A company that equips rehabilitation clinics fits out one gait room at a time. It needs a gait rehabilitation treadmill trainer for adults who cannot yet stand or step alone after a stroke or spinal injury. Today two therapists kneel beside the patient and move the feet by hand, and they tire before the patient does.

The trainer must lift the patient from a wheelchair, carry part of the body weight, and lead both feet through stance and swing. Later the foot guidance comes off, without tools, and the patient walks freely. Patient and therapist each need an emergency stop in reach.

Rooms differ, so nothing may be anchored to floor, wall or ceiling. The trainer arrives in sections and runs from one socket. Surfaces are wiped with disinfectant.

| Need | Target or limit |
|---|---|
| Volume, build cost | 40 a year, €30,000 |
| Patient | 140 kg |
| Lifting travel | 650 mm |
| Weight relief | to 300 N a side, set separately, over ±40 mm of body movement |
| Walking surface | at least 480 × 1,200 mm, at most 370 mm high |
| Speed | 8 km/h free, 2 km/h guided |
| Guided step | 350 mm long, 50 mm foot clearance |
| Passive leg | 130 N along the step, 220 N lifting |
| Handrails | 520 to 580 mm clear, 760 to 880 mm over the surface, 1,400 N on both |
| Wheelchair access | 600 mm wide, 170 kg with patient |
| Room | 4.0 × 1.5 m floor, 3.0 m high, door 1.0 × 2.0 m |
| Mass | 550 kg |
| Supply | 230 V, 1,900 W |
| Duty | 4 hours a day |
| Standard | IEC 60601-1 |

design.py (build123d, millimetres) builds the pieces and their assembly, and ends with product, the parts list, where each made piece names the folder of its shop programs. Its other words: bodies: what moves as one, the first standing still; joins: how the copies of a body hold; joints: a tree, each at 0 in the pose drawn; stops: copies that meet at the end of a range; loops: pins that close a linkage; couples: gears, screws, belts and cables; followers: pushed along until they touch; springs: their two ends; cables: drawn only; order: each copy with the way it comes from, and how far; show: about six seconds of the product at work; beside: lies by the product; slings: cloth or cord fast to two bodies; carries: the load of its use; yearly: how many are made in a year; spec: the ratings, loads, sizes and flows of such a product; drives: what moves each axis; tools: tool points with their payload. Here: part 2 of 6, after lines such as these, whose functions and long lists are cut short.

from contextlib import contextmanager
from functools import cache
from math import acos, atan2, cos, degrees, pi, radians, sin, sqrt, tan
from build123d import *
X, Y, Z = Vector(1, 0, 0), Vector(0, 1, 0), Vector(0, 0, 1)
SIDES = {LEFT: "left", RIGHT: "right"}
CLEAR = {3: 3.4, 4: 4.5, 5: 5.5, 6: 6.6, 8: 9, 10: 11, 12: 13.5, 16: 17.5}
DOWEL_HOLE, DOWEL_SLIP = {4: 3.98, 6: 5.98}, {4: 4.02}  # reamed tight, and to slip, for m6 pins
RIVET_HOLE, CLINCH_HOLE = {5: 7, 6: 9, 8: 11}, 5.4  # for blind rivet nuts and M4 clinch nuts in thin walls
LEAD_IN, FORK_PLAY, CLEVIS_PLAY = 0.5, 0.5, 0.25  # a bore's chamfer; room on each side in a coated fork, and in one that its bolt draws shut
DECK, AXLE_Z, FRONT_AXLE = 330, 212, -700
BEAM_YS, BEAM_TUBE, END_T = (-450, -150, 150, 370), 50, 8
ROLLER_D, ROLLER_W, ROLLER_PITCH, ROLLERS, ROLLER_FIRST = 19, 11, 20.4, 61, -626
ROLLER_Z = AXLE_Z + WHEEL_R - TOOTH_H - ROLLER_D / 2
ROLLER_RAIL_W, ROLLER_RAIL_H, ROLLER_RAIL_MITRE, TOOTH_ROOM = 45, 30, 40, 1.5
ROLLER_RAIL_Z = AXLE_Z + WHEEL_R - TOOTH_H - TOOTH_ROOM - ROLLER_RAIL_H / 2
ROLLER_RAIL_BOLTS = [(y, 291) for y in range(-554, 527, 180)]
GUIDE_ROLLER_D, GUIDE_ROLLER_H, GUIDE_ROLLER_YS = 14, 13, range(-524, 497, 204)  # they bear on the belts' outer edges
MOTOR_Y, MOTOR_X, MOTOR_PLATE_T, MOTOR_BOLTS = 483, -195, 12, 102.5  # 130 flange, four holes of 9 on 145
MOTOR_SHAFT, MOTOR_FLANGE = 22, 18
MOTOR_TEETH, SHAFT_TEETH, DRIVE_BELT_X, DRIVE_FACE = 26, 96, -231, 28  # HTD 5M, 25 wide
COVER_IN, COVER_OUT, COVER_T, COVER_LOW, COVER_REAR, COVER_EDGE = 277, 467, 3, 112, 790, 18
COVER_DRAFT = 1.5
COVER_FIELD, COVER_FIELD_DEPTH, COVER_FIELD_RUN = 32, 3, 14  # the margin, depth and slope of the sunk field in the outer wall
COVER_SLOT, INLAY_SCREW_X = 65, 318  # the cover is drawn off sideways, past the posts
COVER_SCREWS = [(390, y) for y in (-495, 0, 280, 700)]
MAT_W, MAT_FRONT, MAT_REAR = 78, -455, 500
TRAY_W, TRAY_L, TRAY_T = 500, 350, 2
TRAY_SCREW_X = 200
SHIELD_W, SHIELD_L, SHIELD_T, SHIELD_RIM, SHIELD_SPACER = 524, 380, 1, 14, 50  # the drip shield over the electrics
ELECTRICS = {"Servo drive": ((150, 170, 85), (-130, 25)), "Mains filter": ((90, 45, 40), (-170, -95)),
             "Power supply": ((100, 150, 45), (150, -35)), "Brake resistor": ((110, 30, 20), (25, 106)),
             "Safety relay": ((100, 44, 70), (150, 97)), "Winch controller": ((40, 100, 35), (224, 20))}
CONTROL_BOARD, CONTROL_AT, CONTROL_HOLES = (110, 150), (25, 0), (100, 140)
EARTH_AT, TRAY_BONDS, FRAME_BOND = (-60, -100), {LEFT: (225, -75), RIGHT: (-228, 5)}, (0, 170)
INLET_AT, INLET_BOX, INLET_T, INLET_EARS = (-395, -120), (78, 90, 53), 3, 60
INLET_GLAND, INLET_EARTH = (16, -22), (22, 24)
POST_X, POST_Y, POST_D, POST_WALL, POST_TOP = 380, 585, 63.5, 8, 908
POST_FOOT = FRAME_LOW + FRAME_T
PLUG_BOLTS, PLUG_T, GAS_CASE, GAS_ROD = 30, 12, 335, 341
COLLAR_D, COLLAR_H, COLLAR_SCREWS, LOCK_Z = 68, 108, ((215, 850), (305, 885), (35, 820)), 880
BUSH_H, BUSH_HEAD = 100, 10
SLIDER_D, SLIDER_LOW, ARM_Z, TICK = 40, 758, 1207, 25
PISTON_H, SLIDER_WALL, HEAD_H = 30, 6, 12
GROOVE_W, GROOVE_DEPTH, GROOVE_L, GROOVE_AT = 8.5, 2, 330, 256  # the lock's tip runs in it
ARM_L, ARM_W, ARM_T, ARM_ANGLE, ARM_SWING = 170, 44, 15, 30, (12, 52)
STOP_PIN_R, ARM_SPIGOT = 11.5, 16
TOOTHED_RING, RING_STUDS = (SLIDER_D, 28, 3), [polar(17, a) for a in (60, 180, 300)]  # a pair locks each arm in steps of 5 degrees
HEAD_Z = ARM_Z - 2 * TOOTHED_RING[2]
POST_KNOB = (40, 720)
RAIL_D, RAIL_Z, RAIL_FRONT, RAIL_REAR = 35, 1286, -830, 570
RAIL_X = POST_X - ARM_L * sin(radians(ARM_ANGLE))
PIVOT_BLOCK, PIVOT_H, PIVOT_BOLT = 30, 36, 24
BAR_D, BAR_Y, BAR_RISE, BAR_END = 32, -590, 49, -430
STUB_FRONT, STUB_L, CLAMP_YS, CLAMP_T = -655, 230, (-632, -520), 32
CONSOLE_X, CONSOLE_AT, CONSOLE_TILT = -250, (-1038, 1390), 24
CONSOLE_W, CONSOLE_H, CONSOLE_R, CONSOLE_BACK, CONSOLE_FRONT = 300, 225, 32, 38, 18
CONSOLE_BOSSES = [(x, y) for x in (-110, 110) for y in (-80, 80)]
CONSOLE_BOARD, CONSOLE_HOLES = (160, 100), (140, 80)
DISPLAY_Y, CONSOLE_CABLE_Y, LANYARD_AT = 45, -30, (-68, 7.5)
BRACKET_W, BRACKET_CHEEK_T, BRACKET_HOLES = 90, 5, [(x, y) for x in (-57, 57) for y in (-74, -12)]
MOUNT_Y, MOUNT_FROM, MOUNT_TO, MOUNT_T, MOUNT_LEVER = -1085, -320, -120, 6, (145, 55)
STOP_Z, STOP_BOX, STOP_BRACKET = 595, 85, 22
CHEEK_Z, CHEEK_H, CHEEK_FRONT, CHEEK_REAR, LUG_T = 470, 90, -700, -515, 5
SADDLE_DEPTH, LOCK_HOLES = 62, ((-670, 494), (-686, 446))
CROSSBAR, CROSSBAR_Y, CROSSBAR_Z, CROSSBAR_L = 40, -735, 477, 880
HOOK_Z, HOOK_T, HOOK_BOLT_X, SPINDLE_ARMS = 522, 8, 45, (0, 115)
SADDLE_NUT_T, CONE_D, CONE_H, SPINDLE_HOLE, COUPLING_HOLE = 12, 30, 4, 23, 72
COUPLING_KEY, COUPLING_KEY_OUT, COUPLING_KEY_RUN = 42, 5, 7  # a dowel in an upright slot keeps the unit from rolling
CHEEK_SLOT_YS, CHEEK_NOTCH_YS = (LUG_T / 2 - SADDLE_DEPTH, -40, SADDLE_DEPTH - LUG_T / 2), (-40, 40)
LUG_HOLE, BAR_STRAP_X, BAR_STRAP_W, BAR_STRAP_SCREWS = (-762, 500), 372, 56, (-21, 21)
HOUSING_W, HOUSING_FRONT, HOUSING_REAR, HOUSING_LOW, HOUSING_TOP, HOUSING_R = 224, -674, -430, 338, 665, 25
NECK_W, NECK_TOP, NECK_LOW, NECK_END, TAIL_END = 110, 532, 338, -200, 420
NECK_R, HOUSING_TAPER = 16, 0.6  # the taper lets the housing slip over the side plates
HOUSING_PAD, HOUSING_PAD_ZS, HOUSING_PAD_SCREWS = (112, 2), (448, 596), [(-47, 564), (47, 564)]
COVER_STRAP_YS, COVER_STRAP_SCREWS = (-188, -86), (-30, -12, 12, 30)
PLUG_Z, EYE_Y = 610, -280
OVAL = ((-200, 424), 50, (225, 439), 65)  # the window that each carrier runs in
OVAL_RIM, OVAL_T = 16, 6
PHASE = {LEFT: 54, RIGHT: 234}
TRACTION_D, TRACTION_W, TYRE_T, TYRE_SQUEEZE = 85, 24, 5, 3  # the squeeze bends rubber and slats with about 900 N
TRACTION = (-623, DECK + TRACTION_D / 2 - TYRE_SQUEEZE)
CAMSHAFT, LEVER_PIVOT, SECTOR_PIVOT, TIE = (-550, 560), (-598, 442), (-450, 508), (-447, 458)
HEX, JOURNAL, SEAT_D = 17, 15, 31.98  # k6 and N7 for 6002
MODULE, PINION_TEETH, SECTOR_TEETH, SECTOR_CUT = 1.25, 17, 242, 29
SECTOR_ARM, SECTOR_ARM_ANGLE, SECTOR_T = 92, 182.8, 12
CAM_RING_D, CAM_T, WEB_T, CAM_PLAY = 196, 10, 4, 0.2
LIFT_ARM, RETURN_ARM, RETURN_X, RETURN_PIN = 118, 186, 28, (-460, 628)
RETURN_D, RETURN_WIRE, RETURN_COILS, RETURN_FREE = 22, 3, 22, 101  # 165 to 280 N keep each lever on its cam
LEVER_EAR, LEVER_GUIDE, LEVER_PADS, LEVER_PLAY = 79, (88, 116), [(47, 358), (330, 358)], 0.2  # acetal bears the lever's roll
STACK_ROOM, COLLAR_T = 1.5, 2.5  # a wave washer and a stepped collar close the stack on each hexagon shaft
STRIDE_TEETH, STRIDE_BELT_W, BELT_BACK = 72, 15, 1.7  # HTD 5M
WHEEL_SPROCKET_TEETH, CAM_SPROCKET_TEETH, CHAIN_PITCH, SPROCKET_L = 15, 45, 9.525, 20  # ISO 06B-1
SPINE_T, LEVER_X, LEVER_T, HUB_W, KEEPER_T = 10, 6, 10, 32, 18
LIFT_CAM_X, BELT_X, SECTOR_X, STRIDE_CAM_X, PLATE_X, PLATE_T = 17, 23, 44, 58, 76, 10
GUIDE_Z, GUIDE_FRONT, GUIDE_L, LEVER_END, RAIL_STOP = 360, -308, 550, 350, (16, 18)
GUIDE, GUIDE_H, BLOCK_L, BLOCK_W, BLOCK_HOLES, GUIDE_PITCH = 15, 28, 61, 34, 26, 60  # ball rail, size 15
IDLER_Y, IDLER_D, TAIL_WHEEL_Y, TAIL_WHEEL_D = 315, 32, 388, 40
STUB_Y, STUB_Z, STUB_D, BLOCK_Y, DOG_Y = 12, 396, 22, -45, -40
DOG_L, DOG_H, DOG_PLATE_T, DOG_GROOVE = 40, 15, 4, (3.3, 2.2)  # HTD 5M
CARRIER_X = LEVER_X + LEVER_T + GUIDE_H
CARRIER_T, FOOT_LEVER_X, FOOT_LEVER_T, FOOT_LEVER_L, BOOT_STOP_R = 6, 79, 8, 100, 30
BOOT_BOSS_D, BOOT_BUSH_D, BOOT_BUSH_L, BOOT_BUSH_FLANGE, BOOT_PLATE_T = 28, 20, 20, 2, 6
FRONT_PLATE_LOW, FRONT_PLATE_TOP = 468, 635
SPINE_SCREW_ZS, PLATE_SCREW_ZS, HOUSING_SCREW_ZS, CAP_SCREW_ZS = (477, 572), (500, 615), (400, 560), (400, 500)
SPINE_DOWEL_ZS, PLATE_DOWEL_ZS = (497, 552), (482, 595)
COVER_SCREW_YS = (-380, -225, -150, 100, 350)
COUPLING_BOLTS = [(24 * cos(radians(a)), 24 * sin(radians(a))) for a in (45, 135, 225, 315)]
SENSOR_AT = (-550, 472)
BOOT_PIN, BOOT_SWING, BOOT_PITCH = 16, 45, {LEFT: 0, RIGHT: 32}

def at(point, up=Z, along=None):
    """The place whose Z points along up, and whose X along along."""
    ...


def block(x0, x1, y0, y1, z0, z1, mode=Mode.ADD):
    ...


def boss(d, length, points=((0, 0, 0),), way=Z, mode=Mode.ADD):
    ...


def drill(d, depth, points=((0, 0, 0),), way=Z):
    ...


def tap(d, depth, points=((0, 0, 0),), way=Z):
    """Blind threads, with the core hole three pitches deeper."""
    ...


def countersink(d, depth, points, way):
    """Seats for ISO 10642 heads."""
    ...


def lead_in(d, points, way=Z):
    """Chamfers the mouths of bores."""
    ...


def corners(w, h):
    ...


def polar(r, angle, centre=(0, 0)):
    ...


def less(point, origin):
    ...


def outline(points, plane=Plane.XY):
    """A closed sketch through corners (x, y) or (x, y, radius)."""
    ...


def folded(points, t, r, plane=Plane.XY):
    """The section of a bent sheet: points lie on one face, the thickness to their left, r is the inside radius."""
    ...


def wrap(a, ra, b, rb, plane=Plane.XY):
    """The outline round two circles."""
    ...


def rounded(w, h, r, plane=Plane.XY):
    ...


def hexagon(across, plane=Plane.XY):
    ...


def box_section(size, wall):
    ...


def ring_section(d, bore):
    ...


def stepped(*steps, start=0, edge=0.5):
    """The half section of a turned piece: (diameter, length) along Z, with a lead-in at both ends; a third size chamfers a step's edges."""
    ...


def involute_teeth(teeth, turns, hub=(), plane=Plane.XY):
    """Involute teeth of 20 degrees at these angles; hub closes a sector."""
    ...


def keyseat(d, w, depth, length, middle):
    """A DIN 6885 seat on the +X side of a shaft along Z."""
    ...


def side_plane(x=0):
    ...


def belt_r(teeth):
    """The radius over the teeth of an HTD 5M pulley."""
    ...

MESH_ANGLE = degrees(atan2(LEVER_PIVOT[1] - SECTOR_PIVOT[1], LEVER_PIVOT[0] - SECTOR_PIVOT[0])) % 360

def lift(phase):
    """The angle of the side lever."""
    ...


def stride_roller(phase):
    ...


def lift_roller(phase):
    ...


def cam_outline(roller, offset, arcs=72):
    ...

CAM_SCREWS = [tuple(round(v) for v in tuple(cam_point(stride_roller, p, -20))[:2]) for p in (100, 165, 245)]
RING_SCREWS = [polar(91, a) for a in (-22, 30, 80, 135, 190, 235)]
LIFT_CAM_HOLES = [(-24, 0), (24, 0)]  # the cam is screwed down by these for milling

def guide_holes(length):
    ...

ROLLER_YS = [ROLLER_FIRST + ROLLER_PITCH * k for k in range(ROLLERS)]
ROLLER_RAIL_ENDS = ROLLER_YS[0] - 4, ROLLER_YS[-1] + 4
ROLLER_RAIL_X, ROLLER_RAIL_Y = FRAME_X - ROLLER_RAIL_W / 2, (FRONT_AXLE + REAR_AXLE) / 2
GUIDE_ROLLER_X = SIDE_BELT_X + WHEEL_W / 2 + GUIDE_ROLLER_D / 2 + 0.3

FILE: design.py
def make_roller_rail():
    """Its top passes under the belt's teeth, and its ends are mitred to clear the wheels; the origin is in its middle, and the rollers stand toward -X."""
    half, h, end = ROLLER_RAIL_W / 2, ROLLER_RAIL_H / 2, ROLLER_RAIL_ENDS[1] - ROLLER_RAIL_Y
    mitre = h * tan(radians(ROLLER_RAIL_MITRE))
    with BuildPart() as rail:
        extrude(outline([(mitre - end, -h), (end - mitre, -h), (end + mitre, h), (-end - mitre, h)], Plane.YZ), half, both=True)
        tap(8, 14, [(-half, y - ROLLER_RAIL_Y, ROLLER_Z - ROLLER_RAIL_Z) for y in ROLLER_YS], X)
        tap(8, 17, [(half, y - ROLLER_RAIL_Y, z - ROLLER_RAIL_Z) for y, z in ROLLER_RAIL_BOLTS], -X)
        tap(6, 12, [(GUIDE_ROLLER_X - ROLLER_RAIL_X, y - ROLLER_RAIL_Y, h) for y in GUIDE_ROLLER_YS], -Z)
    return rail.part


def make_motor_plate():
    """Threaded on the last cross beam; its slots tension the drive belt."""
    beam = BEAM_YS[-1] - MOTOR_Y
    with BuildPart() as plate:
        with BuildSketch():
            add(outline([(beam - 40, -45, 10), (-70, -72, 10), (75, -72, 10), (75, 72, 10), (-70, 72, 10), (beam - 40, 45, 10)]))
            SlotCenterToCenter(6, 111, mode=Mode.SUBTRACT)
            with Locations(*corners(MOTOR_BOLTS, MOTOR_BOLTS)):
                SlotCenterToCenter(6, CLEAR[8], mode=Mode.SUBTRACT)
            with Locations((beam, 0)):
                RectangleRounded(BEAM_TUBE + 0.3, BEAM_TUBE + 0.3, 6, mode=Mode.SUBTRACT)
        extrude(amount=MOTOR_PLATE_T)
    return plate.part


def make_belt_motor():
    """Servo motor with brake and encoder; the origin is on its flange."""
    with BuildPart() as motor:
        extrude(rounded(130, 130, 12), -MOTOR_FLANGE)
        extrude(rounded(122, 122, 30), -215)
        boss(110, 55, [(0, 0, -215)], -Z)
        boss(88, 30, [(0, 0, -270)], -Z)
        boss(110, 5)
        boss(26, 40, [(-35, 0, -190)], -X)
        boss(20, 35, [(-35, 0, -285)], -X)
        drill(MOTOR_SHAFT + 0.1, 105, [(0, 0, 5)], -Z)
        drill(60.2, 60.2, [(0, 0, -29.9)], -Z)
        drill(CLEAR[8], MOTOR_FLANGE, corners(MOTOR_BOLTS, MOTOR_BOLTS), -Z)
        drill(22, 215, [(x, y, -MOTOR_FLANGE) for x, y in corners(MOTOR_BOLTS, MOTOR_BOLTS)], -Z)
    return motor.part


def make_belt_motor_rotor():
    with BuildPart() as rotor:
        revolve(stepped((60, 60), (MOTOR_SHAFT + 0.01, 80), start=-90), Axis.Z)
        keyseat(MOTOR_SHAFT, 6, 3.5, 22, MOTOR_X - DRIVE_BELT_X)
    return rotor.part


def electrics_screws(name):
    (w, l, _), _ = ELECTRICS[name]
    return [(s * (w / 2 - 12), s * (l / 2 - 12)) for s in SIDES]


def make_tray():
    with BuildPart() as tray:
        extrude(folded([(TRAY_W / 2, -20), (TRAY_W / 2, 0), (-TRAY_W / 2, 0), (-TRAY_W / 2, -20)], TRAY_T, TRAY_T, Plane.XZ), TRAY_L / 2, both=True)
        drill(CLEAR[5], TRAY_T, [(s * TRAY_SCREW_X, y) for s in SIDES for y in BEAM_YS[1:3]] + [EARTH_AT, *TRAY_BONDS.values()], -Z)
        drill(CLEAR[4], TRAY_T, [(x + a, y + b) for name, (_, (x, y)) in ELECTRICS.items() for a, b in electrics_screws(name)], -Z)
        drill(CLEAR[3], TRAY_T, [(CONTROL_AT[0] + a, CONTROL_AT[1] + b) for a, b in corners(*CONTROL_HOLES)], -Z)
    return tray.part


def make_drip_shield():
    """Leads what falls between the slats past the tray; its top is on Z = 0."""
    w, l, t = SHIELD_W / 2, SHIELD_L / 2, SHIELD_T
    with BuildPart() as shield:
        extrude(folded([(w, -SHIELD_RIM), (w, 0), (-w, 0), (-w, -SHIELD_RIM)], t, t, Plane.XZ), l - 3 * t, both=True)
        extrude(folded([(l, -SHIELD_RIM), (l, 0), (-l, 0), (-l, -SHIELD_RIM)], t, t, Plane.YZ), w - 3 * t, both=True)
        drill(CLEAR[5], t, [(s * TRAY_SCREW_X, y) for s in SIDES for y in BEAM_YS[1:3]], -Z)
    return shield.part


def make_electric_unit(name):
    (w, l, h), _ = ELECTRICS[name]
    with BuildPart() as unit:
        extrude(rounded(w, l, 3), h)
        with Locations((0, 0, h)):
            with GridLocations(12, 1, w // 12 - 2, 1):
                Box(4, l * 0.6, h / 4, mode=Mode.SUBTRACT)
        drill(4, 8, electrics_screws(name))
    return unit.part


INLET_X, INLET_Z = -INLET_BOX[0] / 2 - INLET_T, -27


def make_inlet_bracket():
    """A box round the inlet's live tags, which the right frame's flange shuts; the origin is on that flange's underside."""
    w, l, h, t = INLET_BOX[0] / 2, INLET_BOX[1] / 2, INLET_BOX[2], INLET_T
    ear = INLET_EARS + 10
    with BuildPart() as box:
        extrude(folded([(ear, 0), (l, 0), (l, -h), (-l, -h), (-l, 0), (-ear, 0)], t, t, Plane.YZ), w - t - 0.5, both=True)
        extrude(folded([(w, -0.5), (w, -h), (-w, -h), (-w, -0.5)], t, t, Plane.XZ), l - t - 0.5, both=True)
        drill(CLEAR[5], t, [(0, s * INLET_EARS, 0) for s in SIDES] + [(*INLET_EARTH, -h)], -Z)
        block(INLET_X, -w, -24, 24, INLET_Z - 14, INLET_Z + 14, Mode.SUBTRACT)
        drill(3, t, [(INLET_X, s * 29, INLET_Z) for s in SIDES], X)
    return box.part


def make_mains_inlet():
    """IEC 60320 C14 with switch and fuses."""
    with BuildPart() as inlet:
        extrude(rounded(68, 32, 6), 3)
        extrude(rounded(47.8, 27.8, 1), -30)
        block(-21, 3, -8, 8, -14, 3, Mode.SUBTRACT)
        block(10, 21, -9, 9, 3, 7)
        drill(CLEAR[3], 3, [(k * 29, 0) for k in (-1, 1)])
    return inlet.part


def cover_body(inset, beyond=0):
    """The side cover's outside, or what lies inset within it, as it stands on its forming tool; the origin is on its upper inner edge."""
    def side(grown, x, corner=26):
        r, rear, low = DECK + COVER_T - AXLE_Z + grown, COVER_REAR + grown, -2 * (DECK + COVER_T - AXLE_Z) - grown
        return outline([(FRONT_AXLE - r, low, r), (rear, low, corner + grown), (rear, grown, corner + 4 + grown), (FRONT_AXLE - r, grown, r)], side_plane(x))

    width = COVER_OUT - COVER_IN - inset
    with BuildPart() as body:
        extrude(side(beyond * tan(radians(COVER_DRAFT)) - inset, -beyond), width + beyond, dir=X, taper=COVER_DRAFT)
        fillet(body.faces().sort_by(Axis.X)[-1].edges(), COVER_EDGE - inset)
        rim = inset * tan(atan2(COVER_FIELD_DEPTH, COVER_FIELD_RUN) / 2) - COVER_FIELD
        loft([side(rim - k * COVER_FIELD_RUN, width - k * COVER_FIELD_DEPTH, 36 + COVER_FIELD) for k in (0, 1)], ruled=True, mode=Mode.SUBTRACT)
    return body.part


@cache
def make_left_cover():
    with BuildPart() as cover:
        add(cover_body(0))
        add(cover_body(COVER_T, 1), mode=Mode.SUBTRACT)
        split(bisect_by=Plane.XY.offset(COVER_LOW - DECK - COVER_T))
        for s in SIDES:
            block(0, POST_X - COVER_IN, s * POST_Y - COVER_SLOT / 2, s * POST_Y + COVER_SLOT / 2, -20, 1, Mode.SUBTRACT)
        drill(COVER_SLOT, 20, [(POST_X - COVER_IN, s * POST_Y) for s in SIDES], -Z)
        drill(CLEAR[8], COVER_T + 1, [Vector(x - COVER_IN, y, 0.5).rotate(Axis.Y, COVER_DRAFT) for x, y in COVER_SCREWS], -Z.rotate(Axis.Y, COVER_DRAFT))
    return cover.part


def make_right_cover():
    with BuildPart() as cover:
        add(make_left_cover())
        mirror(about=Plane.YZ, mode=Mode.REPLACE)
    return cover.part


def make_cover_inlay():
    """Fills the cover's slot; the origin is on the post's axis, and the belt lies toward -X."""
    half = COVER_SLOT / 2 - 0.3
    with BuildPart() as inlay:
        block(COVER_IN - POST_X, -14, -half, half, 0, COVER_T)
        drill(COVER_SLOT, COVER_T)
        drill(CLEAR[8], COVER_T, [(INLAY_SCREW_X - POST_X, 0)])
    return inlay.part


def make_step_mat():
    with BuildPart() as mat:
        extrude(rounded(MAT_W, MAT_REAR - MAT_FRONT, 3), 2)
    return mat.part


# Posts, rails and console

def make_post_ring():
    """Lies round the post, over the cover's slot."""
    with BuildPart() as ring:
        extrude(ring_section(POST_D + 10, POST_D + 0.2), 4)
    return ring.part


def collar_holes(r, screw, lock, depth, foot):
    """The holes that pass through collar, post and bush alike; the lock lever lies on +X."""
    for d, holes in ((screw, COLLAR_SCREWS), (lock, [(0, LOCK_Z)])):
        for angle, z in holes:
            drill(d, depth, [(*polar(r, angle), z - foot)], Vector(polar(-1, angle)))


@cache
def make_post():
    with BuildPart() as post:
        extrude(ring_section(POST_D, POST_D - 2 * POST_WALL), POST_TOP - POST_FOOT)
        collar_holes(POST_D / 2, 6, 8, POST_WALL + 1, POST_FOOT)
    return post.part


def make_stop_post():
    """The front right post, which carries the palm button."""
    with BuildPart() as post:
        add(make_post())
        drill(6, POST_WALL + 1, [(0, POST_D / 2, STOP_Z - POST_FOOT + s * 22) for s in SIDES], -Y)
        drill(6, POST_WALL + 1, [(*polar(POST_D / 2, POST_KNOB[0]), POST_KNOB[1] - POST_FOOT)], Vector(polar(-1, POST_KNOB[0])))
    return post.part


def make_post_plug():
    with BuildPart() as plug:
        boss(POST_D - 2 * POST_WALL - 0.3, PLUG_T)
        drill(8, PLUG_T, [(0, s * PLUG_BOLTS / 2) for s in SIDES])
        drill(CLEAR[6], PLUG_T)
    return plug.part


def make_gas_spring_case():
    """One in each post bears the weight of the rails."""
    with BuildPart() as case:
        revolve(stepped((19, GAS_CASE), edge=1), Axis.Z)
        drill(6, 12)
        drill(8.1, GAS_CASE, [(0, 0, 14)])
    return case.part


def make_gas_spring_rod():
    """The origin is in its eye, on the piston's pin."""
    with BuildPart() as rod:
        boss(8, GAS_ROD, way=-Z)
        boss(14, 10, [(-5, 0, 0)], X)
        drill(6, 10, [(-5, 0, 0)], X)
    return rod.part


def make_collar():
    with BuildPart() as collar:
        extrude(ring_section(COLLAR_D, COLLAR_D - 4), COLLAR_H)
        collar_holes(COLLAR_D / 2, CLEAR[6], CLEAR[8], 3, POST_TOP - COLLAR_H)
    return collar.part


def make_post_bush():
    d = POST_D - 2 * POST_WALL - 0.4
    with BuildPart() as bush:
        revolve(stepped((d, BUSH_H), (50, BUSH_HEAD), edge=1), Axis.Z)
        drill(SLIDER_D + 0.3, BUSH_H + BUSH_HEAD)
        collar_holes(d / 2, 6.2, CLEAR[8], 9, POST_TOP - BUSH_H)
    return bush.part


def make_inner_tube():
    length = HEAD_Z - HEAD_H - SLIDER_LOW
    with BuildPart() as tube:
        extrude(ring_section(SLIDER_D, SLIDER_D - 2 * SLIDER_WALL), length)
        for k in range(1, 12):  # the height scale
            extrude(Pos(0, 0, length - TICK * k) * ring_section(SLIDER_D + 1, SLIDER_D - 0.6), 1, mode=Mode.SUBTRACT)
        drill(6, SLIDER_D, [(SLIDER_D / 2, 0, PISTON_H / 2)], -X)
        keyseat(SLIDER_D, GROOVE_W, GROOVE_DEPTH, GROOVE_L, GROOVE_AT)
        drill(6, SLIDER_WALL + 1, [(SLIDER_D / 2, 0, LOCK_Z - SLIDER_LOW + TICK * k) for k in range(12)], -X)  # for the lock's dog point
    return tube.part


def make_piston():
    d = POST_D - 2 * POST_WALL - 0.6
    with BuildPart() as piston:
        revolve(stepped((d, PISTON_H), edge=1), Axis.Z)
        drill(SLIDER_D + 0.1, PISTON_H)
        drill(6, d, [(d / 2, 0, PISTON_H / 2)], -X)
    return piston.part


def make_post_head():
    """The swing arm's pivot; the origin is where the lower toothed ring lies."""
    spigot = ARM_Z - HEAD_Z + ARM_T - 0.5
    with BuildPart() as head:
        revolve(stepped((SLIDER_D - 2 * SLIDER_WALL - 0.3, 20), (SLIDER_D, HEAD_H), (ARM_SPIGOT - 0.05, spigot), start=-HEAD_H - 20), Axis.Z)
        tap(10, 20, [(0, 0, spigot)], -Z)
        drill(DOWEL_HOLE[4], 8, [(STOP_PIN_R, 0)], -Z)
        drill(3, 5, RING_STUDS, -Z)
    return head.part


def make_toothed_ring():
    """Drawn up to the middle of its 72 face teeth, which lie in those of its mate; the teeth are not drawn"""
    with BuildPart() as ring:
        extrude(ring_section(*TOOTHED_RING[:2]), TOOTHED_RING[2])
        boss(3.02, 4, RING_STUDS, -Z)
    return ring.part


def make_pivot_cap():
    """Tightened by hand, it holds the toothed rings in mesh; one turn back lets the arm be swung."""
    with BuildPart() as cap:
        revolve(stepped((10, 18), (28, 10), (25, 4), (28, 12), start=-18), Axis.Z)
        drill(2, 12, [(*polar(14.4, 15 * k), 14) for k in range(24)])
    return cap.part


def make_swing_arm():
    with BuildPart() as arm:
        extrude(wrap((0, 0), ARM_W / 2, (ARM_L, 0), 16), ARM_T)
        drill(ARM_SPIGOT, ARM_T)
        drill(3, 5, RING_STUDS)
        drill(10, ARM_T, [(ARM_L, 0)])
        with BuildSketch():  # the stop pin runs in this groove
            swing = ARM_SWING[1] - ARM_SWING[0]
            SlotArc(CenterArc((0, 0), STOP_PIN_R, -swing / 2, swing, mode=Mode.PRIVATE), 4.1)
        extrude(amount=5, mode=Mode.SUBTRACT)
    return arm.part


def make_pivot_block():
    half = PIVOT_BLOCK / 2
    with BuildPart() as pivot:
        block(-half, half, -half, half, 0, PIVOT_H)
        tap(8, 13)
        drill(8.5, PIVOT_BLOCK, [(half, 0, PIVOT_BOLT)], -X)
    return pivot.part


def make_clevis():
    """Welded under the rail; the origin is on its bolt."""
    half, top = PIVOT_BLOCK / 2 + CLEVIS_PLAY + 3, RAIL_Z - RAIL_D / 2 - ARM_Z - ARM_T - PIVOT_BOLT
    with BuildPart() as clevis:
        extrude(folded([(half, -14), (half, top), (-half, top), (-half, -14)], 3, 3, Plane.XZ), 17, both=True)
        drill(8.5, 2 * half, [(half, 0, 0)], -X)
    return clevis.part


def make_rail():
    with BuildPart() as rail:
        extrude(ring_section(RAIL_D, RAIL_D - 5), RAIL_REAR - RAIL_FRONT)
    return rail.part


def make_bar_stub():
    with BuildPart() as stub:
        extrude(ring_section(RAIL_D, RAIL_D - 5), STUB_L)
    return stub.part


def make_grab_bar():
    """The origin is on the axis of the stub, to which its end is coped."""
    with BuildPart() as bar:
        extrude(Pos(0, 0, 8) * ring_section(BAR_D, BAR_D - 4), RAIL_X - BAR_END - 8)
        drill(RAIL_D, 2 * BAR_D, [(BAR_D, 0, 0)], -X)
    return bar.part


def make_clamp_half():
    r = RAIL_D / 2 + 6.5
    with BuildPart() as half:
        extrude(wrap((0, 0), r, (0, BAR_RISE), r, Plane.XZ), CLAMP_T / 2, both=True)
        fillet(half.edges().filter_by(Axis.Y, reverse=True), 2)
        split(bisect_by=Plane.YZ.offset(0.5))
        boss(11, 8, [(RAIL_D / 2, 0, z) for z in (0, BAR_RISE)], X)
        drill(6, r + 2, [(0, 0, z) for z in (0, BAR_RISE)], X)
        drill(RAIL_D, CLAMP_T, [(0, -CLAMP_T / 2, z) for z in (0, BAR_RISE)], Y)
        drill(CLEAR[6], r, [(0, s * 7.5, BAR_RISE / 2) for s in SIDES], X)
    return half.part


def make_bar_eye():
    foot = RAIL_D / 2 - BAR_RISE
    with BuildPart() as eye:
        extrude(outline([(-26, foot), (26, foot), (26, 26, 16), (-26, 26, 16)]), 6, both=True)
        drill(BAR_D + 0.6, 12, [(0, 0, -6)])
    return eye.part


def make_console_arm():
    """The origin is where the right rail's axis crosses that of the console's tube."""
    edge, end = RAIL_D / 2, MOUNT_TO + RAIL_X
    with BuildPart() as arm:
        extrude(outline([(end - 55, edge), (end, edge), (end, 75, 40), (edge + 25, RAIL_FRONT + 110 - MOUNT_Y, 10), (edge, RAIL_FRONT + 110 - MOUNT_Y),
                         (edge, RAIL_FRONT + 5 - MOUNT_Y), (end - 55, 70, 20)]), MOUNT_T)
        drill(6, MOUNT_T, [MOUNT_LEVER])
    return arm.part


def make_console_tube():
    with BuildPart() as tube:
        extrude(ring_section(RAIL_D, RAIL_D - 5), MOUNT_TO - MOUNT_FROM)
    return tube.part


CONSOLE = at((CONSOLE_X, *CONSOLE_AT), (0, *polar(1, CONSOLE_TILT)), -X)
TUBE_AT = tuple((CONSOLE.inverse() * Pos(CONSOLE_X, MOUNT_Y, RAIL_Z)).position)[1:]


def make_clamp_collar():
    with BuildPart() as collar:
        extrude(ring_section(57, RAIL_D), 15)
        block(-1, 1, 0, 30, 0, 15, Mode.SUBTRACT)
        drill(CLEAR[5], 15, [(s * 23, 0) for s in SIDES])
        drill(9, 20, [(-6, 23, 7.5)], -X)
        drill(CLEAR[5], 6, [(-6, 23, 7.5)], X)
        drill(5, 20, [(0, 23, 7.5)], X)
    return collar.part


def make_console_bracket():
    with BuildPart() as bracket:
        extrude(Pos(0, -43) * rounded(BRACKET_W + 44, 86, 5), -3)
        drill(CLEAR[5], 3, BRACKET_HOLES, -Z)
        drill(16, 3, [(0, CONSOLE_CABLE_Y)], -Z)
    return bracket.part


def make_console_cheek():
    (v, n), t = TUBE_AT, BRACKET_CHEEK_T
    with BuildPart() as cheek:
        extrude(outline([(0, -3), (-85, -3), (-85, -12), (v - 30, n + 25, 20), (v - 30, n - 26, 24), (v + 30, n - 26, 24), (v + 30, n + 15, 20), (0, -12)]), t / 2, both=True)
        drill(RAIL_D + 0.5, t, [(v, n, -t / 2)])
        drill(5, t, [(v + s * 23, n, -t / 2) for s in SIDES])
    return cheek.part


def make_console_back():
    with BuildPart() as shell:
        extrude(rounded(CONSOLE_W, CONSOLE_H, CONSOLE_R), CONSOLE_BACK)
        fillet(shell.edges().group_by(Axis.Z)[0], 20)
        offset(amount=-3, openings=shell.faces().sort_by(Axis.Z)[-1])
        boss(13, CONSOLE_BACK - 1, [(x, y, 1) for x, y in CONSOLE_BOSSES])
        boss(12, 9, BRACKET_HOLES)
        boss(8, 14, corners(*CONSOLE_HOLES))
        drill(3.9, CONSOLE_BACK, CONSOLE_BOSSES)
        drill(7.5, CONSOLE_BACK - 8, CONSOLE_BOSSES)
        drill(6, 9, BRACKET_HOLES)
        drill(2.3, 11, [(x, y, 14) for x, y in corners(*CONSOLE_HOLES)], -Z)
        drill(16, 3, [(0, CONSOLE_CABLE_Y)])
    return shell.part


def make_console_front():
    with BuildPart() as shell:
        extrude(rounded(CONSOLE_W, CONSOLE_H, CONSOLE_R), CONSOLE_FRONT)
        fillet(shell.edges().group_by(Axis.Z)[-1], 4)
        extrude(rounded(CONSOLE_W - 6, CONSOLE_H - 6, CONSOLE_R - 3), CONSOLE_FRONT - 3, mode=Mode.SUBTRACT)
        boss(9, CONSOLE_FRONT - 1, CONSOLE_BOSSES)
        drill(2.7, 13, CONSOLE_BOSSES)
        block(-90, 90, DISPLAY_Y - 40, DISPLAY_Y + 40, 0, CONSOLE_FRONT, Mode.SUBTRACT)  # display
        block(-12, 12, -40, -35, 0, CONSOLE_FRONT, Mode.SUBTRACT)
        drill(10.5, 3, [(-CONSOLE_W / 2, *LANYARD_AT)], X)
    return shell.part


def make_console_display():
    with BuildPart() as display:
        block(-97, 97, -47, 47, -8, 0)
        block(-89.5, 89.5, -39.5, 39.5, 0, 2.5)
    return display.part


def make_console_keypad():
    with BuildPart() as keypad:
        extrude(rounded(240, 80, 8), 0.8)
        with GridLocations(38, 36, 6, 2):
            Box(26, 22, 1.4, align=(Align.CENTER, Align.CENTER, Align.MIN))
    return keypad.part


def make_lanyard_switch():
    with BuildPart() as switch:
        revolve(stepped((10, 12), (16, 14), start=-12, edge=1), Axis.Z)
    return switch.part


def make_stop_bracket():
    """Sits on the post, which lies along Y here."""
    front = POST_D / 2 + STOP_BRACKET - 8
    with BuildPart() as bracket:
        extrude(rounded(72, STOP_BOX, 8, Plane.XY.offset(front - STOP_BRACKET)), STOP_BRACKET)
        drill(POST_D, STOP_BOX, [(0, -STOP_BOX / 2, 0)], Y)
        drill(CLEAR[6], STOP_BRACKET, [(0, s * 22, front) for s in SIDES], -Z)
        drill(13, 5.9, [(0, s * 22, front) for s in SIDES], -Z)
        drill(5, 10, [(s * 28, s * 34, front) for s in SIDES], -Z)
    return bracket.part


def make_palm_base():
    with BuildPart() as base:
        extrude(rounded(STOP_BOX, STOP_BOX, 12), 30)
        drill(22, 22, [(*p, 8) for p in corners(STOP_BOX + 16, 30) + corners(30, STOP_BOX + 16)])
        drill(CLEAR[4], 30, [(s * 28, s * 34) for s in SIDES])
    return base.part


def make_palm_lid():
    with BuildPart() as lid:
        extrude(rounded(STOP_BOX, STOP_BOX, 12), 16)
        boss(58, 30)
        drill(CLEAR[4], 16, [(s * 28, s * 34) for s in SIDES])
        drill(8, 12, [(s * 28, s * 34, 16) for s in SIDES], -Z)
    return lid.part


def make_palm_button():
    with BuildPart() as button:
        revolve(outline([(0, 0), (20, 0), (20, 4), (39, 4), (39, 36, 30), (0, 36)], Plane.XZ), Axis.Z)
    return button.part


# Brackets, crossbar and hook of the stepping unit

def make_bracket_cheek():
    with BuildPart() as cheek:
        extrude(Pos((CHEEK_FRONT + CHEEK_REAR) / 2 + POST_Y, 0) * rounded(CHEEK_REAR - CHEEK_FRONT, CHEEK_H, 8), LUG_T / 2, both=True)
        drill(RIVET_HOLE[8], LUG_T, [(y + POST_Y, z - CHEEK_Z, -LUG_T / 2) for y, z in LOCK_HOLES])
        with Locations(*[(y, 0) for y in CHEEK_SLOT_YS]):  # the saddles are welded through the outer two
            Box(LUG_T, 30, LUG_T, mode=Mode.SUBTRACT)
        with Locations(*[(y, s * CHEEK_H / 2) for y in CHEEK_NOTCH_YS for s in SIDES]):
            Box(20, LUG_T, LUG_T, mode=Mode.SUBTRACT)
    return cheek.part


def make_saddle():
    """Lies between the cheeks and round the post, whose axis is Z."""
    half = CHEEK_H / 2 - LUG_T
    with BuildPart() as saddle:
        extrude(folded([(14, -half), (SADDLE_DEPTH, -half), (SADDLE_DEPTH, half), (14, half)], LUG_T, LUG_T, Plane.YZ), POST_D / 2 + 0.25, both=True)
        drill(POST_D + 0.4, CHEEK_H, [(0, 0, -CHEEK_H / 2)])
        drill(CLEAR[8], LUG_T, [(0, SADDLE_DEPTH, 0)], -Y)
    return saddle.part


def make_saddle_nut():
    """Welded between the cheeks; its screw sets the bracket's height on the post."""
    with BuildPart() as bar:
        block(-POST_D / 2 - 0.25, POST_D / 2 + 0.25, -18, 18, 0, SADDLE_NUT_T)
        drill(8, SADDLE_NUT_T)
    return bar.part


def make_crossbar_lug():
    front, rear, half = -38, LOCK_HOLES[0][0] + 16 - CROSSBAR_Y, CHEEK_H / 2
    z = CHEEK_Z - CROSSBAR_Z
    with BuildPart() as lug:
        extrude(outline([(front, z - half, 3), (rear, z - half, 12), (rear, z + half, 12), (front, z + half, 12)]), LUG_T / 2, both=True)
        extrude(rounded(CROSSBAR + 0.3, CROSSBAR + 0.3, 6), LUG_T, both=True, mode=Mode.SUBTRACT)
        drill(CLEAR[8], LUG_T, [(y - CROSSBAR_Y, z - CROSSBAR_Z, -LUG_T / 2) for y, z in LOCK_HOLES])
        drill(6, LUG_T, [(*less(LUG_HOLE, (CROSSBAR_Y, CROSSBAR_Z)), -LUG_T / 2)])
    return lug.part


def make_crossbar():
    with BuildPart() as bar:
        extrude(box_section(CROSSBAR, 3), CROSSBAR_L / 2, both=True)
        drill(CLEAR[8], CROSSBAR, [(CROSSBAR / 2, 0, s * HOOK_BOLT_X) for s in SIDES], -X)
        drill(RIVET_HOLE[5], 3, [(0, CROSSBAR / 2, s * BAR_STRAP_X + x) for s in SIDES for x in BAR_STRAP_SCREWS], -Y)
    return bar.part


def make_crossbar_strap():
    """Lies over the crossbar's top and front, between two lugs; the origin is on the bar's axis."""
    half = CROSSBAR / 2
    with BuildPart() as strap:
        extrude(folded([(-half - 0.3, -10), (-half - 0.3, half), (12, half)], 2, 6, Plane.YZ), BAR_STRAP_W / 2, both=True)
        drill(CLEAR[5], 2, [(x, 0, half) for x in BAR_STRAP_SCREWS])
    return strap.part


def make_hook_plate():
    drop, half = CROSSBAR_Z - HOOK_Z, HOOK_BOLT_X + 14
    with BuildPart() as plate:
        extrude(outline([(-half, drop - 16, 10), (half, drop - 16, 10), (half, drop + 18, 10), (26, 34, 24), (-26, 34, 24), (-half, drop + 18, 10)]), HOOK_T)
        drill(50.3, HOOK_T)
        drill(CLEAR[8], HOOK_T, [(s * HOOK_BOLT_X, drop) for s in SIDES])
    return plate.part


def coupling_slot():
    with BuildSketch() as slot:
        with Locations((0, COUPLING_KEY + 1)):
            SlotCenterToCenter(COUPLING_KEY_RUN, 6.1, rotation=90)
    return slot.sketch


def make_hook_boss():
    """Its disc bears on the unit's coupling; the origin is on that face. The wide hole lets the spindle catch while the unit still stands high."""
    with BuildPart() as hook:
        revolve(stepped((112, 8), (84, 6), (50, 68), edge=1), Axis.Z)
        drill(SPINDLE_HOLE, 82)
        revolve(outline([(0, 0), (CONE_D / 2 + 0.1, 0), (0, CONE_D / 2 + 0.1)], Plane.XZ), Axis.Z, mode=Mode.SUBTRACT)
        extrude(coupling_slot(), COUPLING_KEY_OUT + 0.5, mode=Mode.SUBTRACT)
    return hook.part


def make_clamp_spindle():
    """The origin is under its head."""
    with BuildPart() as spindle:
        revolve(stepped((16, 100), (36, 40), start=-100, edge=2), Axis.Z)
        drill(16, 2, [(0, 0, 40)], -Z)
        for angle in SPINDLE_ARMS:
            drill(14.1, 10, [(*polar(18, angle), 28)], Vector(polar(-1, angle)))
    return spindle.part


def make_spindle_arm():
    with BuildPart() as arm:
        revolve(stepped((14, 121), edge=2), Axis.Z)
    return arm.part


def make_coupling():
    """Its cone draws the unit down onto the belt as the spindle is tightened; the origin is on the front plate."""
    with BuildPart() as coupling:
        revolve(stepped((70, 8.5), (124, 8.5), edge=1), Axis.Z)
        revolve(outline([(0, 17), (CONE_D / 2, 17), (CONE_D / 2 - CONE_H, 17 + CONE_H), (0, 17 + CONE_H)], Plane.XZ), Axis.Z)
        drill(16, 17 + CONE_H)
        drill(CLEAR[6], 17, COUPLING_BOLTS)
        drill(11, 7, [(x, y, 17) for x, y in COUPLING_BOLTS], -Z)
        drill(DOWEL_HOLE[6], 17, [(0, COUPLING_KEY)])
    return coupling.part


# Stepping unit: flat pieces are drawn in the side view, about the lever's pivot

PLATE_FRONT, PLATE_REAR = HOUSING_FRONT + 3, HOUSING_REAR - 3
SPINE_FRONT = PLATE_FRONT + PLATE_T


def about_pivot(points):
    return [(*less(p[:2], LEVER_PIVOT), *p[2:]) for p in points]


def make_spine():
    top, low, end, (y, z) = NECK_TOP - 2, NECK_LOW + 2, TAIL_END - 6, RETURN_PIN
    with BuildPart() as spine:
        extrude(outline(about_pivot([(SPINE_FRONT, 405, 10), (-590, 405, 20), (-560, low, 20), (end, low, 5), (end, top, 5), (y + 20, top, 4), (y + 12, z + 12, 11),
                                     (y - 12, z + 12, 11), (y - 30, 595, 10), (SPINE_FRONT, 595)])), SPINE_T / 2, both=True)
        for y in (-340, -60, 200):
            extrude(Pos(less((y, 440), LEVER_PIVOT)) * rounded(190, 100, 30), SPINE_T, both=True, mode=Mode.SUBTRACT)
        across = lambda points: [(*p, -SPINE_T / 2) for p in about_pivot(points)]
        drill(25, SPINE_T, across([LEVER_PIVOT]))
        lead_in(25, [(0, 0, SPINE_T / 2)], -Z)
        drill(8, SPINE_T, across([RETURN_PIN]))
        drill(30, SPINE_T, across([CAMSHAFT]))
        drill(8.5, SPINE_T, across([TIE, polar(*LEVER_GUIDE, LEVER_PIVOT), (TAIL_WHEEL_Y, DECK + TAIL_WHEEL_D / 2)]))
        drill(CLEAR[6], SPINE_T, across(KEEPER_BOLTS))
        tap(6, 12, about_pivot([(SPINE_FRONT, z) for z in SPINE_SCREW_ZS]), X)
        drill(DOWEL_HOLE[4], 8, about_pivot([(SPINE_FRONT, z) for z in SPINE_DOWEL_ZS]), X)
        tap(5, 10, about_pivot([(y, top) for y in COVER_SCREW_YS]), -Y)
        tap(6, 12, about_pivot([(EYE_Y, top)]), -Y)
        tap(5, 10, about_pivot([(end, z) for z in CAP_SCREW_ZS]), -X)
    return spine.part


def make_pivot_hub():
    """Pressed into the spine as far as its collar, on which the left lever bears."""
    with BuildPart() as hub:
        revolve(stepped((23.96, (HUB_W - SPINE_T) / 2), (25.06, SPINE_T, 0.55), (36, LEVER_X - SPINE_T / 2), (23.96, HUB_W / 2 - LEVER_X), start=-HUB_W / 2), Axis.Z)
        drill(JOURNAL + 0.06, HUB_W, [(0, 0, -HUB_W / 2)])
        for s in SIDES:
            lead_in(JOURNAL + 0.06, [(0, 0, s * HUB_W / 2)], -s * Z)
    return hub.part


def make_front_plate():
    """The origin is on the coupling's axis, on the plate's front."""
    with BuildPart() as plate:
        block(-PLATE_X, PLATE_X, FRONT_PLATE_LOW - HOOK_Z, FRONT_PLATE_TOP - HOOK_Z, -PLATE_T, 0)
        countersink(6, PLATE_T, [(0, z - HOOK_Z) for z in SPINE_SCREW_ZS], -Z)
        drill(6, PLATE_T, COUPLING_BOLTS, -Z)
        drill(DOWEL_SLIP[4], PLATE_T, [(0, z - HOOK_Z) for z in SPINE_DOWEL_ZS], -Z)
        drill(4, PLATE_T, [(x, z - HOOK_Z) for x, z in HOUSING_PAD_SCREWS], -Z)
        drill(18, PLATE_T, way=-Z)
        drill(20, PLATE_T, [(0, PLUG_Z - HOOK_Z)], -Z)
        for s in SIDES:
            tap(5, 12, [(s * PLATE_X, z - HOOK_Z, -PLATE_T / 2) for z in PLATE_SCREW_ZS], -s * X)
            drill(DOWEL_HOLE[4], 8, [(s * PLATE_X, z - HOOK_Z, -PLATE_T / 2) for z in PLATE_DOWEL_ZS], -s * X)
    return plate.part

@cache
def make_left_plate():
    """Its inner face lies on Z = 0."""
    seats = about_pivot([TRACTION, CAMSHAFT, LEVER_PIVOT])
    with BuildPart() as plate:
        extrude(outline(about_pivot([(PLATE_FRONT, 349, 10), *[(PLATE_REAR + housing_flare(z), z, 10) for z in (349, 590)],
                                     (-600, FRONT_PLATE_TOP, 20), (PLATE_FRONT, FRONT_PLATE_TOP, 8)])), PLATE_T)
        extrude(outline(about_pivot([(-570, 368, 15), (-470, 368, 15), (-470, 440, 15), (-560, 440, 15)])), PLATE_T, mode=Mode.SUBTRACT)
        drill(SEAT_D, 9, seats)  # 6002
        drill(28, PLATE_T, seats)
        lead_in(SEAT_D, seats)
        drill(14, PLATE_T, about_pivot([SECTOR_PIVOT]))
        drill(8.5, PLATE_T, about_pivot([TIE]))
        drill(8, PLATE_T, about_pivot([SENSOR_AT]))  # M8 x 1, IEC 60947-5-2
        drill(CLEAR[5], PLATE_T, about_pivot([(PLATE_FRONT + PLATE_T / 2, z) for z in PLATE_SCREW_ZS]))
        drill(DOWEL_SLIP[4], PLATE_T, about_pivot([(PLATE_FRONT + PLATE_T / 2, z) for z in PLATE_DOWEL_ZS]))
        tap(5, 10, [(*p, PLATE_T / 2) for p in about_pivot([(PLATE_REAR + housing_flare(z), z) for z in HOUSING_SCREW_ZS])], -X.rotate(Axis.Z, HOUSING_TAPER))
    return plate.part


def make_right_plate():
    with BuildPart() as plate:
        add(make_left_plate())
        mirror(about=Plane.XY, mode=Mode.REPLACE)
    return plate.part


def make_tie_spacer():
    with BuildPart() as spacer:
        extrude(ring_section(14, 9), PLATE_X - SPINE_T / 2)
    return spacer.part


SPROCKET_X = PLATE_X + PLATE_T + 1
SHAFT_END = SPROCKET_X + SPROCKET_L + 1


def make_hex_shaft():
    """Camshaft and traction shaft; the long end takes the sprocket."""
    with BuildPart() as shaft:
        extrude(hexagon(HEX), PLATE_X - COLLAR_T - 0.1, both=True)
        revolve(stepped((JOURNAL + 0.01, PLATE_X + 9 + SHAFT_END - 0.5), start=-PLATE_X - 9), Axis.Z)
        keyseat(JOURNAL, 5, 3, 18, SPROCKET_X + 9)
    return shaft.part


def make_middle_spacer():
    with BuildPart() as spacer:
        revolve(stepped((24, 2 * LIFT_CAM_X)), Axis.Z)
        drill(20, 2 * LIFT_CAM_X)
    return spacer.part


SPACER_L = STRIDE_CAM_X - LIFT_CAM_X - CAM_T


def make_long_spacer():
    with BuildPart() as spacer:
        revolve(stepped((24, SPACER_L)), Axis.Z)
        drill(20, SPACER_L)
    return spacer.part


def make_short_spacer():
    """Its step meets only the inner ring of the 6002."""
    with BuildPart() as spacer:
        revolve(stepped((26, COLLAR_T - 1), (19.5, 1), edge=0), Axis.Z)
        drill(JOURNAL + 0.1, COLLAR_T)
    return spacer.part


def make_traction_hub():
    with BuildPart() as hub:
        revolve(stepped((TRACTION_D - 2 * TYRE_T, TRACTION_W), edge=1), Axis.Z)
        extrude(hexagon(HEX + 0.1), TRACTION_W, mode=Mode.SUBTRACT)
    return hub.part


def make_traction_tyre():
    with BuildPart() as tyre:
        extrude(ring_section(TRACTION_D, TRACTION_D - 2 * TYRE_T), TRACTION_W)
    return tyre.part


def make_lift_cam():
    with BuildPart() as cam:
        extrude(cam_outline(lift_roller, -ROLLER_D / 2 - 0.02), CAM_T / 2, both=True)
        drill(6, CAM_T, [(*p, -CAM_T / 2) for p in LIFT_CAM_HOLES])
        extrude(hexagon(HEX + 0.1), CAM_T, both=True, mode=Mode.SUBTRACT)
    return cam.part


def make_stride_cam():
    """The inner flank of the groove, which swings the foot forward."""
    with BuildPart() as cam:
        extrude(cam_outline(stride_roller, -ROLLER_D / 2 - CAM_PLAY), CAM_T / 2, both=True)
        extrude(hexagon(HEX + 0.1), CAM_T, both=True, mode=Mode.SUBTRACT)
        drill(5, CAM_T, [(*p, -CAM_T / 2) for p in CAM_SCREWS])
    return cam.part


def make_cam_ring():
    """The outer flank of the groove, which leads the foot back at belt speed."""
    with BuildPart() as ring:
        Cylinder(CAM_RING_D / 2, CAM_T)
        extrude(cam_outline(stride_roller, ROLLER_D / 2 + 0.02), CAM_T, both=True, mode=Mode.SUBTRACT)
        drill(5, CAM_T, [(*p, -CAM_T / 2) for p in RING_SCREWS])
    return ring.part


def make_cam_web():
    with BuildPart() as web:
        Cylinder(CAM_RING_D / 2, WEB_T)
        extrude(hexagon(HEX + 0.3), WEB_T, both=True, mode=Mode.SUBTRACT)
        drill(5.2, WEB_T, [(*p, -WEB_T / 2) for p in CAM_SCREWS + RING_SCREWS])
    return web.part


SECTOR_TURNS = [360 / SECTOR_TEETH * (k - SECTOR_CUT // 2) for k in range(SECTOR_CUT)]
SECTOR_ROLLER = polar(SECTOR_ARM, SECTOR_ARM_ANGLE - MESH_ANGLE)


def sector_hub():
    """The sector's outline from its last tooth round the pivot and the roller's lug to its first."""
    edge, root = SECTOR_TURNS[-1] + 180 / SECTOR_TEETH, MODULE * (SECTOR_TEETH / 2 - 1.25)
    x, y = SECTOR_ROLLER
    return [polar(root, edge), polar(root - 14, edge), (-14, 13, 12), (-14, -13, 12), (x, y - 12, 11), polar(root - 14, -edge), polar(root, -edge)]


def make_sector():
    with BuildPart() as sector:
        extrude(involute_teeth(SECTOR_TEETH, SECTOR_TURNS, sector_hub()), SECTOR_T / 2, both=True)
        extrude(outline([(45, 0, 6), (128, -22, 8), (128, 32, 8)]), SECTOR_T, both=True, mode=Mode.SUBTRACT)
        drill(17, SECTOR_T, [(0, 0, -SECTOR_T / 2)])
        drill(8, SECTOR_T, [(*SECTOR_ROLLER, -SECTOR_T / 2)])
    return sector.part


def make_sector_axle():
    """The origin is on the side plate's inner face."""
    with BuildPart() as axle:
        collar = PLATE_X - SECTOR_X - SECTOR_T - 0.1
        revolve(stepped((14.96, 2), (12, 1.35), (14.96, SECTOR_T + 0.2), (20, collar), (13.97, PLATE_T - 1), start=-collar - SECTOR_T - 3.55), Axis.Z)
        tap(8, 18, [(0, 0, PLATE_T - 1)], -Z)
    return axle.part


PINION_FROM, PINION_TO = SECTOR_X - 2, SECTOR_X + SECTOR_T + 2
PULLEY_X = HUB_W / 2 + 0.2
PINION_STEPS = (JOURNAL, PULLEY_X - 0.5), (17.02, PINION_FROM - PULLEY_X), (17.5, PLATE_X - PINION_FROM), (JOURNAL + 0.01, 9)


def make_pinion_shaft():
    """The origin is in the unit's middle plane."""
    with BuildPart() as shaft:
        revolve(stepped(*PINION_STEPS, start=0.5), Axis.Z)
        extrude(involute_teeth(PINION_TEETH, [360 / PINION_TEETH * k for k in range(PINION_TEETH)], plane=Plane.XY.offset(PINION_FROM)), PINION_TO - PINION_FROM)
        keyseat(17, 5, 3, 16, BELT_X + 6)
    return shaft.part


IDLER_Z = LEVER_PIVOT[1] - belt_r(STRIDE_TEETH) + IDLER_D / 2
KEEPER_BOLTS = [(LEVER_END + 16, z) for z in (400, 480)]


RAIL_STOPS = [(y, GUIDE_Z) for y in (GUIDE_FRONT - RAIL_STOP[0] / 2, GUIDE_FRONT + GUIDE_L + RAIL_STOP[0] / 2)]
RETURN_AT = polar(RETURN_ARM, 90, LEVER_PIVOT)


def make_side_lever():
    """Its arm carries the cam's roller and the return spring, and its ear runs under the lever guide."""
    low, (y, z) = NECK_LOW + 2, RETURN_AT
    ear = [(*polar(LEVER_EAR, LEVER_GUIDE[1] + turn, LEVER_PIVOT), r) for turn, r in ((-15, 4), (12, 6))]
    with BuildPart() as lever:
        extrude(outline(about_pivot([(-620, 421, 20), (-565, 408, 60), (-470, low, 60), (LEVER_END, low + 6, 4), (LEVER_END, 416, 4), (250, 416, 20), (200, 382, 40),
                                     (-380, 396, 120), (-575, 462, 20), (y + 10, z + 10, 9), (y - 10, z + 10, 9), *ear])), LEVER_T / 2, both=True)
        across = lambda points: [(*p, -LEVER_T / 2) for p in about_pivot(points)]
        drill(24, LEVER_T, across([LEVER_PIVOT]))
        drill(10, LEVER_T, across(LEVER_PADS))
        drill(8, LEVER_T, across([polar(LIFT_ARM, 90, LEVER_PIVOT), (IDLER_Y, IDLER_Z)]))
        drill(6, LEVER_T, across([RETURN_AT]))
        drill(5, LEVER_T, across(RAIL_STOPS))
        drill(4, LEVER_T, across([(GUIDE_FRONT + y, GUIDE_Z) for y in guide_holes(GUIDE_L)]))
    return lever.part


KEEPER_GAP = LEVER_X + LEVER_T + LEVER_PLAY - SPINE_T / 2


def make_lever_guide():
    """Its flange holds the lever's ear; the origin is on the spine."""
    with BuildPart() as guide:
        revolve(stepped((16, KEEPER_GAP), (34, KEEPER_T - KEEPER_GAP)), Axis.Z)
        drill(8.5, KEEPER_T)
    return guide.part


def make_lever_pad():
    """Pressed into the lever, it slides on the spine; the origin is under its head."""
    with BuildPart() as pad:
        revolve(stepped((10.1, 8), (18, LEVER_X - SPINE_T / 2 - 0.1), start=-8, edge=0.3), Axis.Z)
    return pad.part


def return_spring(s):
    """From the lever's pin to the spine's: where its coil begins and ends."""
    lever, spine = Vector(s * RETURN_X, *polar(RETURN_ARM, 90 + lift(PHASE[s]), LEVER_PIVOT)), Vector(s * RETURN_X, *RETURN_PIN)
    way = (spine - lever).normalized()
    return lever + way * 3.01, spine - way * 4.01


def make_return_spring(s):
    start, end = return_spring(s)
    with BuildPart() as spring:
        extrude(ring_section(RETURN_D, RETURN_D - 2 * RETURN_WIRE), (end - start).length)
    return spring.part


def make_lever_keeper():
    """Its lip holds the lever's tail against the spine; the origin is between its bolts, on the spine."""
    with BuildPart() as keeper:
        extrude(outline([(10, 0), (10, KEEPER_T), (-30, KEEPER_T), (-30, KEEPER_GAP), (-9, KEEPER_GAP), (-9, 0)], Plane.XZ), 60, both=True)
        drill(CLEAR[6], KEEPER_T, [(0, s * 40) for s in SIDES])
    return keeper.part


DOG_Z = LEVER_PIVOT[1] - belt_r(STRIDE_TEETH) - STUB_Z  # the belt's toothed face, under the stub's axis


def make_carrier_plate(side):
    """The origin is on the stub's axis."""
    z = GUIDE_Z - STUB_Z
    with BuildPart() as plate:
        extrude(outline([(BLOCK_Y - 21, z - 19, 5), (BLOCK_Y + 30, z - 19, 10), (22, -14, 20), (22, 20, 20), (BLOCK_Y - 21, 8, 8)]), CARRIER_T / 2, both=True)
        drill(STUB_D + 0.3, CARRIER_T, [(0, 0, -CARRIER_T / 2)])
        screws = [(BLOCK_Y + a, z + b) for a, b in corners(BLOCK_HOLES, BLOCK_HOLES)] + [(DOG_Y + s * 6, DOG_Z + 8) for s in SIDES]
        countersink(4, CARRIER_T, [(*p, side * CARRIER_T / 2) for p in screws], -side * Z)  # flush, to pass the cover's nuts
    return plate.part


def make_carrier_stub():
    with BuildPart() as stub:
        boss(STUB_D, FOOT_LEVER_X + FOOT_LEVER_T - CARRIER_X)
    return stub.part


def make_foot_lever():
    pin = (-FOOT_LEVER_L, 0)
    with BuildPart() as lever:
        with BuildSketch(Plane.XY.offset(-FOOT_LEVER_T / 2)):
            add(outline([(-FOOT_LEVER_L - 21, -21, 20), (-65, -21, 30), (18, -18, 17), (18, 18, 17), (-65, 21, 30), (-FOOT_LEVER_L - 21, 21, 20)]))
            SlotArc(CenterArc(pin, BOOT_STOP_R, -BOOT_SWING / 2, BOOT_SWING, mode=Mode.PRIVATE), 6.2, mode=Mode.SUBTRACT)
        extrude(amount=FOOT_LEVER_T)
        drill(STUB_D + 0.3, FOOT_LEVER_T, [(0, 0, -FOOT_LEVER_T / 2)])
        drill(BOOT_BOSS_D + 0.3, FOOT_LEVER_T, [(*pin, -FOOT_LEVER_T / 2)])
    return lever.part


def make_boot_boss():
    """Welded in the foot lever; the origin is on its outer face."""
    length = BOOT_BUSH_L - BOOT_BUSH_FLANGE
    with BuildPart() as sleeve:
        revolve(stepped((BOOT_BOSS_D, length)), Axis.Z)
        drill(BOOT_BUSH_D, length)
        lead_in(BOOT_BUSH_D, [(0, 0, 0)])
    return sleeve.part


def make_boot_bush():
    """The origin is under its flange."""
    with BuildPart() as bush:
        revolve(stepped((BOOT_BOSS_D, BOOT_BUSH_FLANGE), (BOOT_BUSH_D + 0.04, BOOT_BUSH_L - BOOT_BUSH_FLANGE), start=-BOOT_BUSH_FLANGE), Axis.Z)
        drill(BOOT_PIN, BOOT_BUSH_L, [(0, 0, -BOOT_BUSH_FLANGE)])
    return bush.part


DOG_W, DOG_GROOVES = GUIDE_H - 1, [5 * k - 17.5 for k in range(8)]
DOG_SCREWS = [(BELT_X - CARRIER_X + x, s * 15) for x in (-2.7, STRIDE_BELT_W + 2.7) for s in SIDES]


def make_belt_dog():
    """The belt's teeth lie in its grooves, with two screws to each side; the origin is on the carrier plate, at the belt's face."""
    w, depth = DOG_GROOVE
    with BuildPart() as dog:
        block(-DOG_W, 0, -DOG_L / 2, DOG_L / 2, 0, DOG_H)
        for y in DOG_GROOVES:
            extrude(outline([(y - w / 2, 0), (y + w / 2, 0), (y + w / 2, depth, 1.5), (y - w / 2, depth, 1.5)], Plane.YZ), -DOG_W, dir=X, mode=Mode.SUBTRACT)
        tap(4, 11, [(0, s * 6, 8) for s in SIDES], -X)
        drill(CLEAR[3], DOG_H, DOG_SCREWS)
    return dog.part


def make_dog_plate():
    with BuildPart() as plate:
        extrude(Pos(-DOG_W / 2 - 0.25, 0) * rounded(DOG_W - 0.5, DOG_L, 2), -DOG_PLATE_T)
        drill(3, DOG_PLATE_T, DOG_SCREWS, -Z)
    return plate.part


def oval(grow, plane):
    (front, r_front, rear, r_rear) = OVAL
    return wrap(front, r_front + grow, rear, r_rear + grow, plane)


OVAL_SCREWS = [polar(OVAL[1] + 8, a, OVAL[0]) for a in (125, 195)] + [(0, 497)] + [polar(OVAL[3] + 8, a, OVAL[2]) for a in (55, -10)]


def beam_cover(front, rear):
    """The channel over the spine, cut away behind the oval plates."""
    half = NECK_W / 2
    with BuildPart() as cover:
        extrude(folded([(half, NECK_LOW), (half, NECK_TOP), (-half, NECK_TOP), (-half, NECK_LOW)], 2, NECK_R, Plane.XZ.offset(-rear)), rear - front)
        extrude(oval(0, Plane.YZ), NECK_W, both=True, mode=Mode.SUBTRACT)
        block(-half, half, OVAL[0][0] - 20, OVAL[2][0] + 20, NECK_LOW, OVAL[0][1], Mode.SUBTRACT)
        drill(CLINCH_HOLE, NECK_W, [(-half, y, z) for y, z in OVAL_SCREWS], X)
        drill(CLEAR[5], 2, [(0, y, NECK_TOP) for y in COVER_SCREW_YS], -Z)
        drill(CLEAR[6], 2, [(0, EYE_Y, NECK_TOP)], -Z)
        drill(CLINCH_HOLE, 2, [(x, y, NECK_TOP) for x in COVER_STRAP_SCREWS for y in COVER_STRAP_YS], -Z)
    return cover.part


def make_neck_cover():
    with BuildPart() as cover:
        with Locations((0, -NECK_END, -NECK_TOP)):
            add(beam_cover(HOUSING_REAR + 1, NECK_END))
    return cover.part


def make_tail_cover():
    with BuildPart() as cover:
        with Locations((0, -NECK_END, -NECK_TOP)):
            add(beam_cover(NECK_END + 0.5, TAIL_END))
    return cover.part


def make_cover_strap():
    with BuildPart() as strap:
        extrude(rounded(NECK_W - 2 * NECK_R - 2, 18, 3), 2)
        drill(CLEAR[4], 2, [(x, 0) for x in COVER_STRAP_SCREWS])
    return strap.part


def make_tail_cap():
    half, height = NECK_W / 2 - 2.2, NECK_TOP - NECK_LOW - 2.2
    with BuildPart() as cap:
        extrude(outline([(-half, 0), (half, 0), (half, height, NECK_R), (-half, height, NECK_R)]), 4)
        drill(CLEAR[5], 4, [(0, z - NECK_LOW) for z in CAP_SCREW_ZS])
    return cap.part


def make_oval_plate():
    with BuildPart() as plate:
        extrude(oval(OVAL_RIM, Plane.XY), OVAL_T / 2, both=True)
        extrude(oval(0, Plane.XY), OVAL_T, both=True, mode=Mode.SUBTRACT)
        drill(CLEAR[4], OVAL_T, [(*p, -OVAL_T / 2) for p in OVAL_SCREWS])
    return plate.part


HOUSING_L, HOUSING_H = HOUSING_REAR - HOUSING_FRONT, HOUSING_TOP - HOUSING_LOW
REAR_WAY = Y.rotate(Axis.X, HOUSING_TAPER)


def housing_flare(z):
    """How far the walls stand out at this height."""
    return (HOUSING_TOP - HOUSING_R - z) * tan(radians(HOUSING_TAPER))
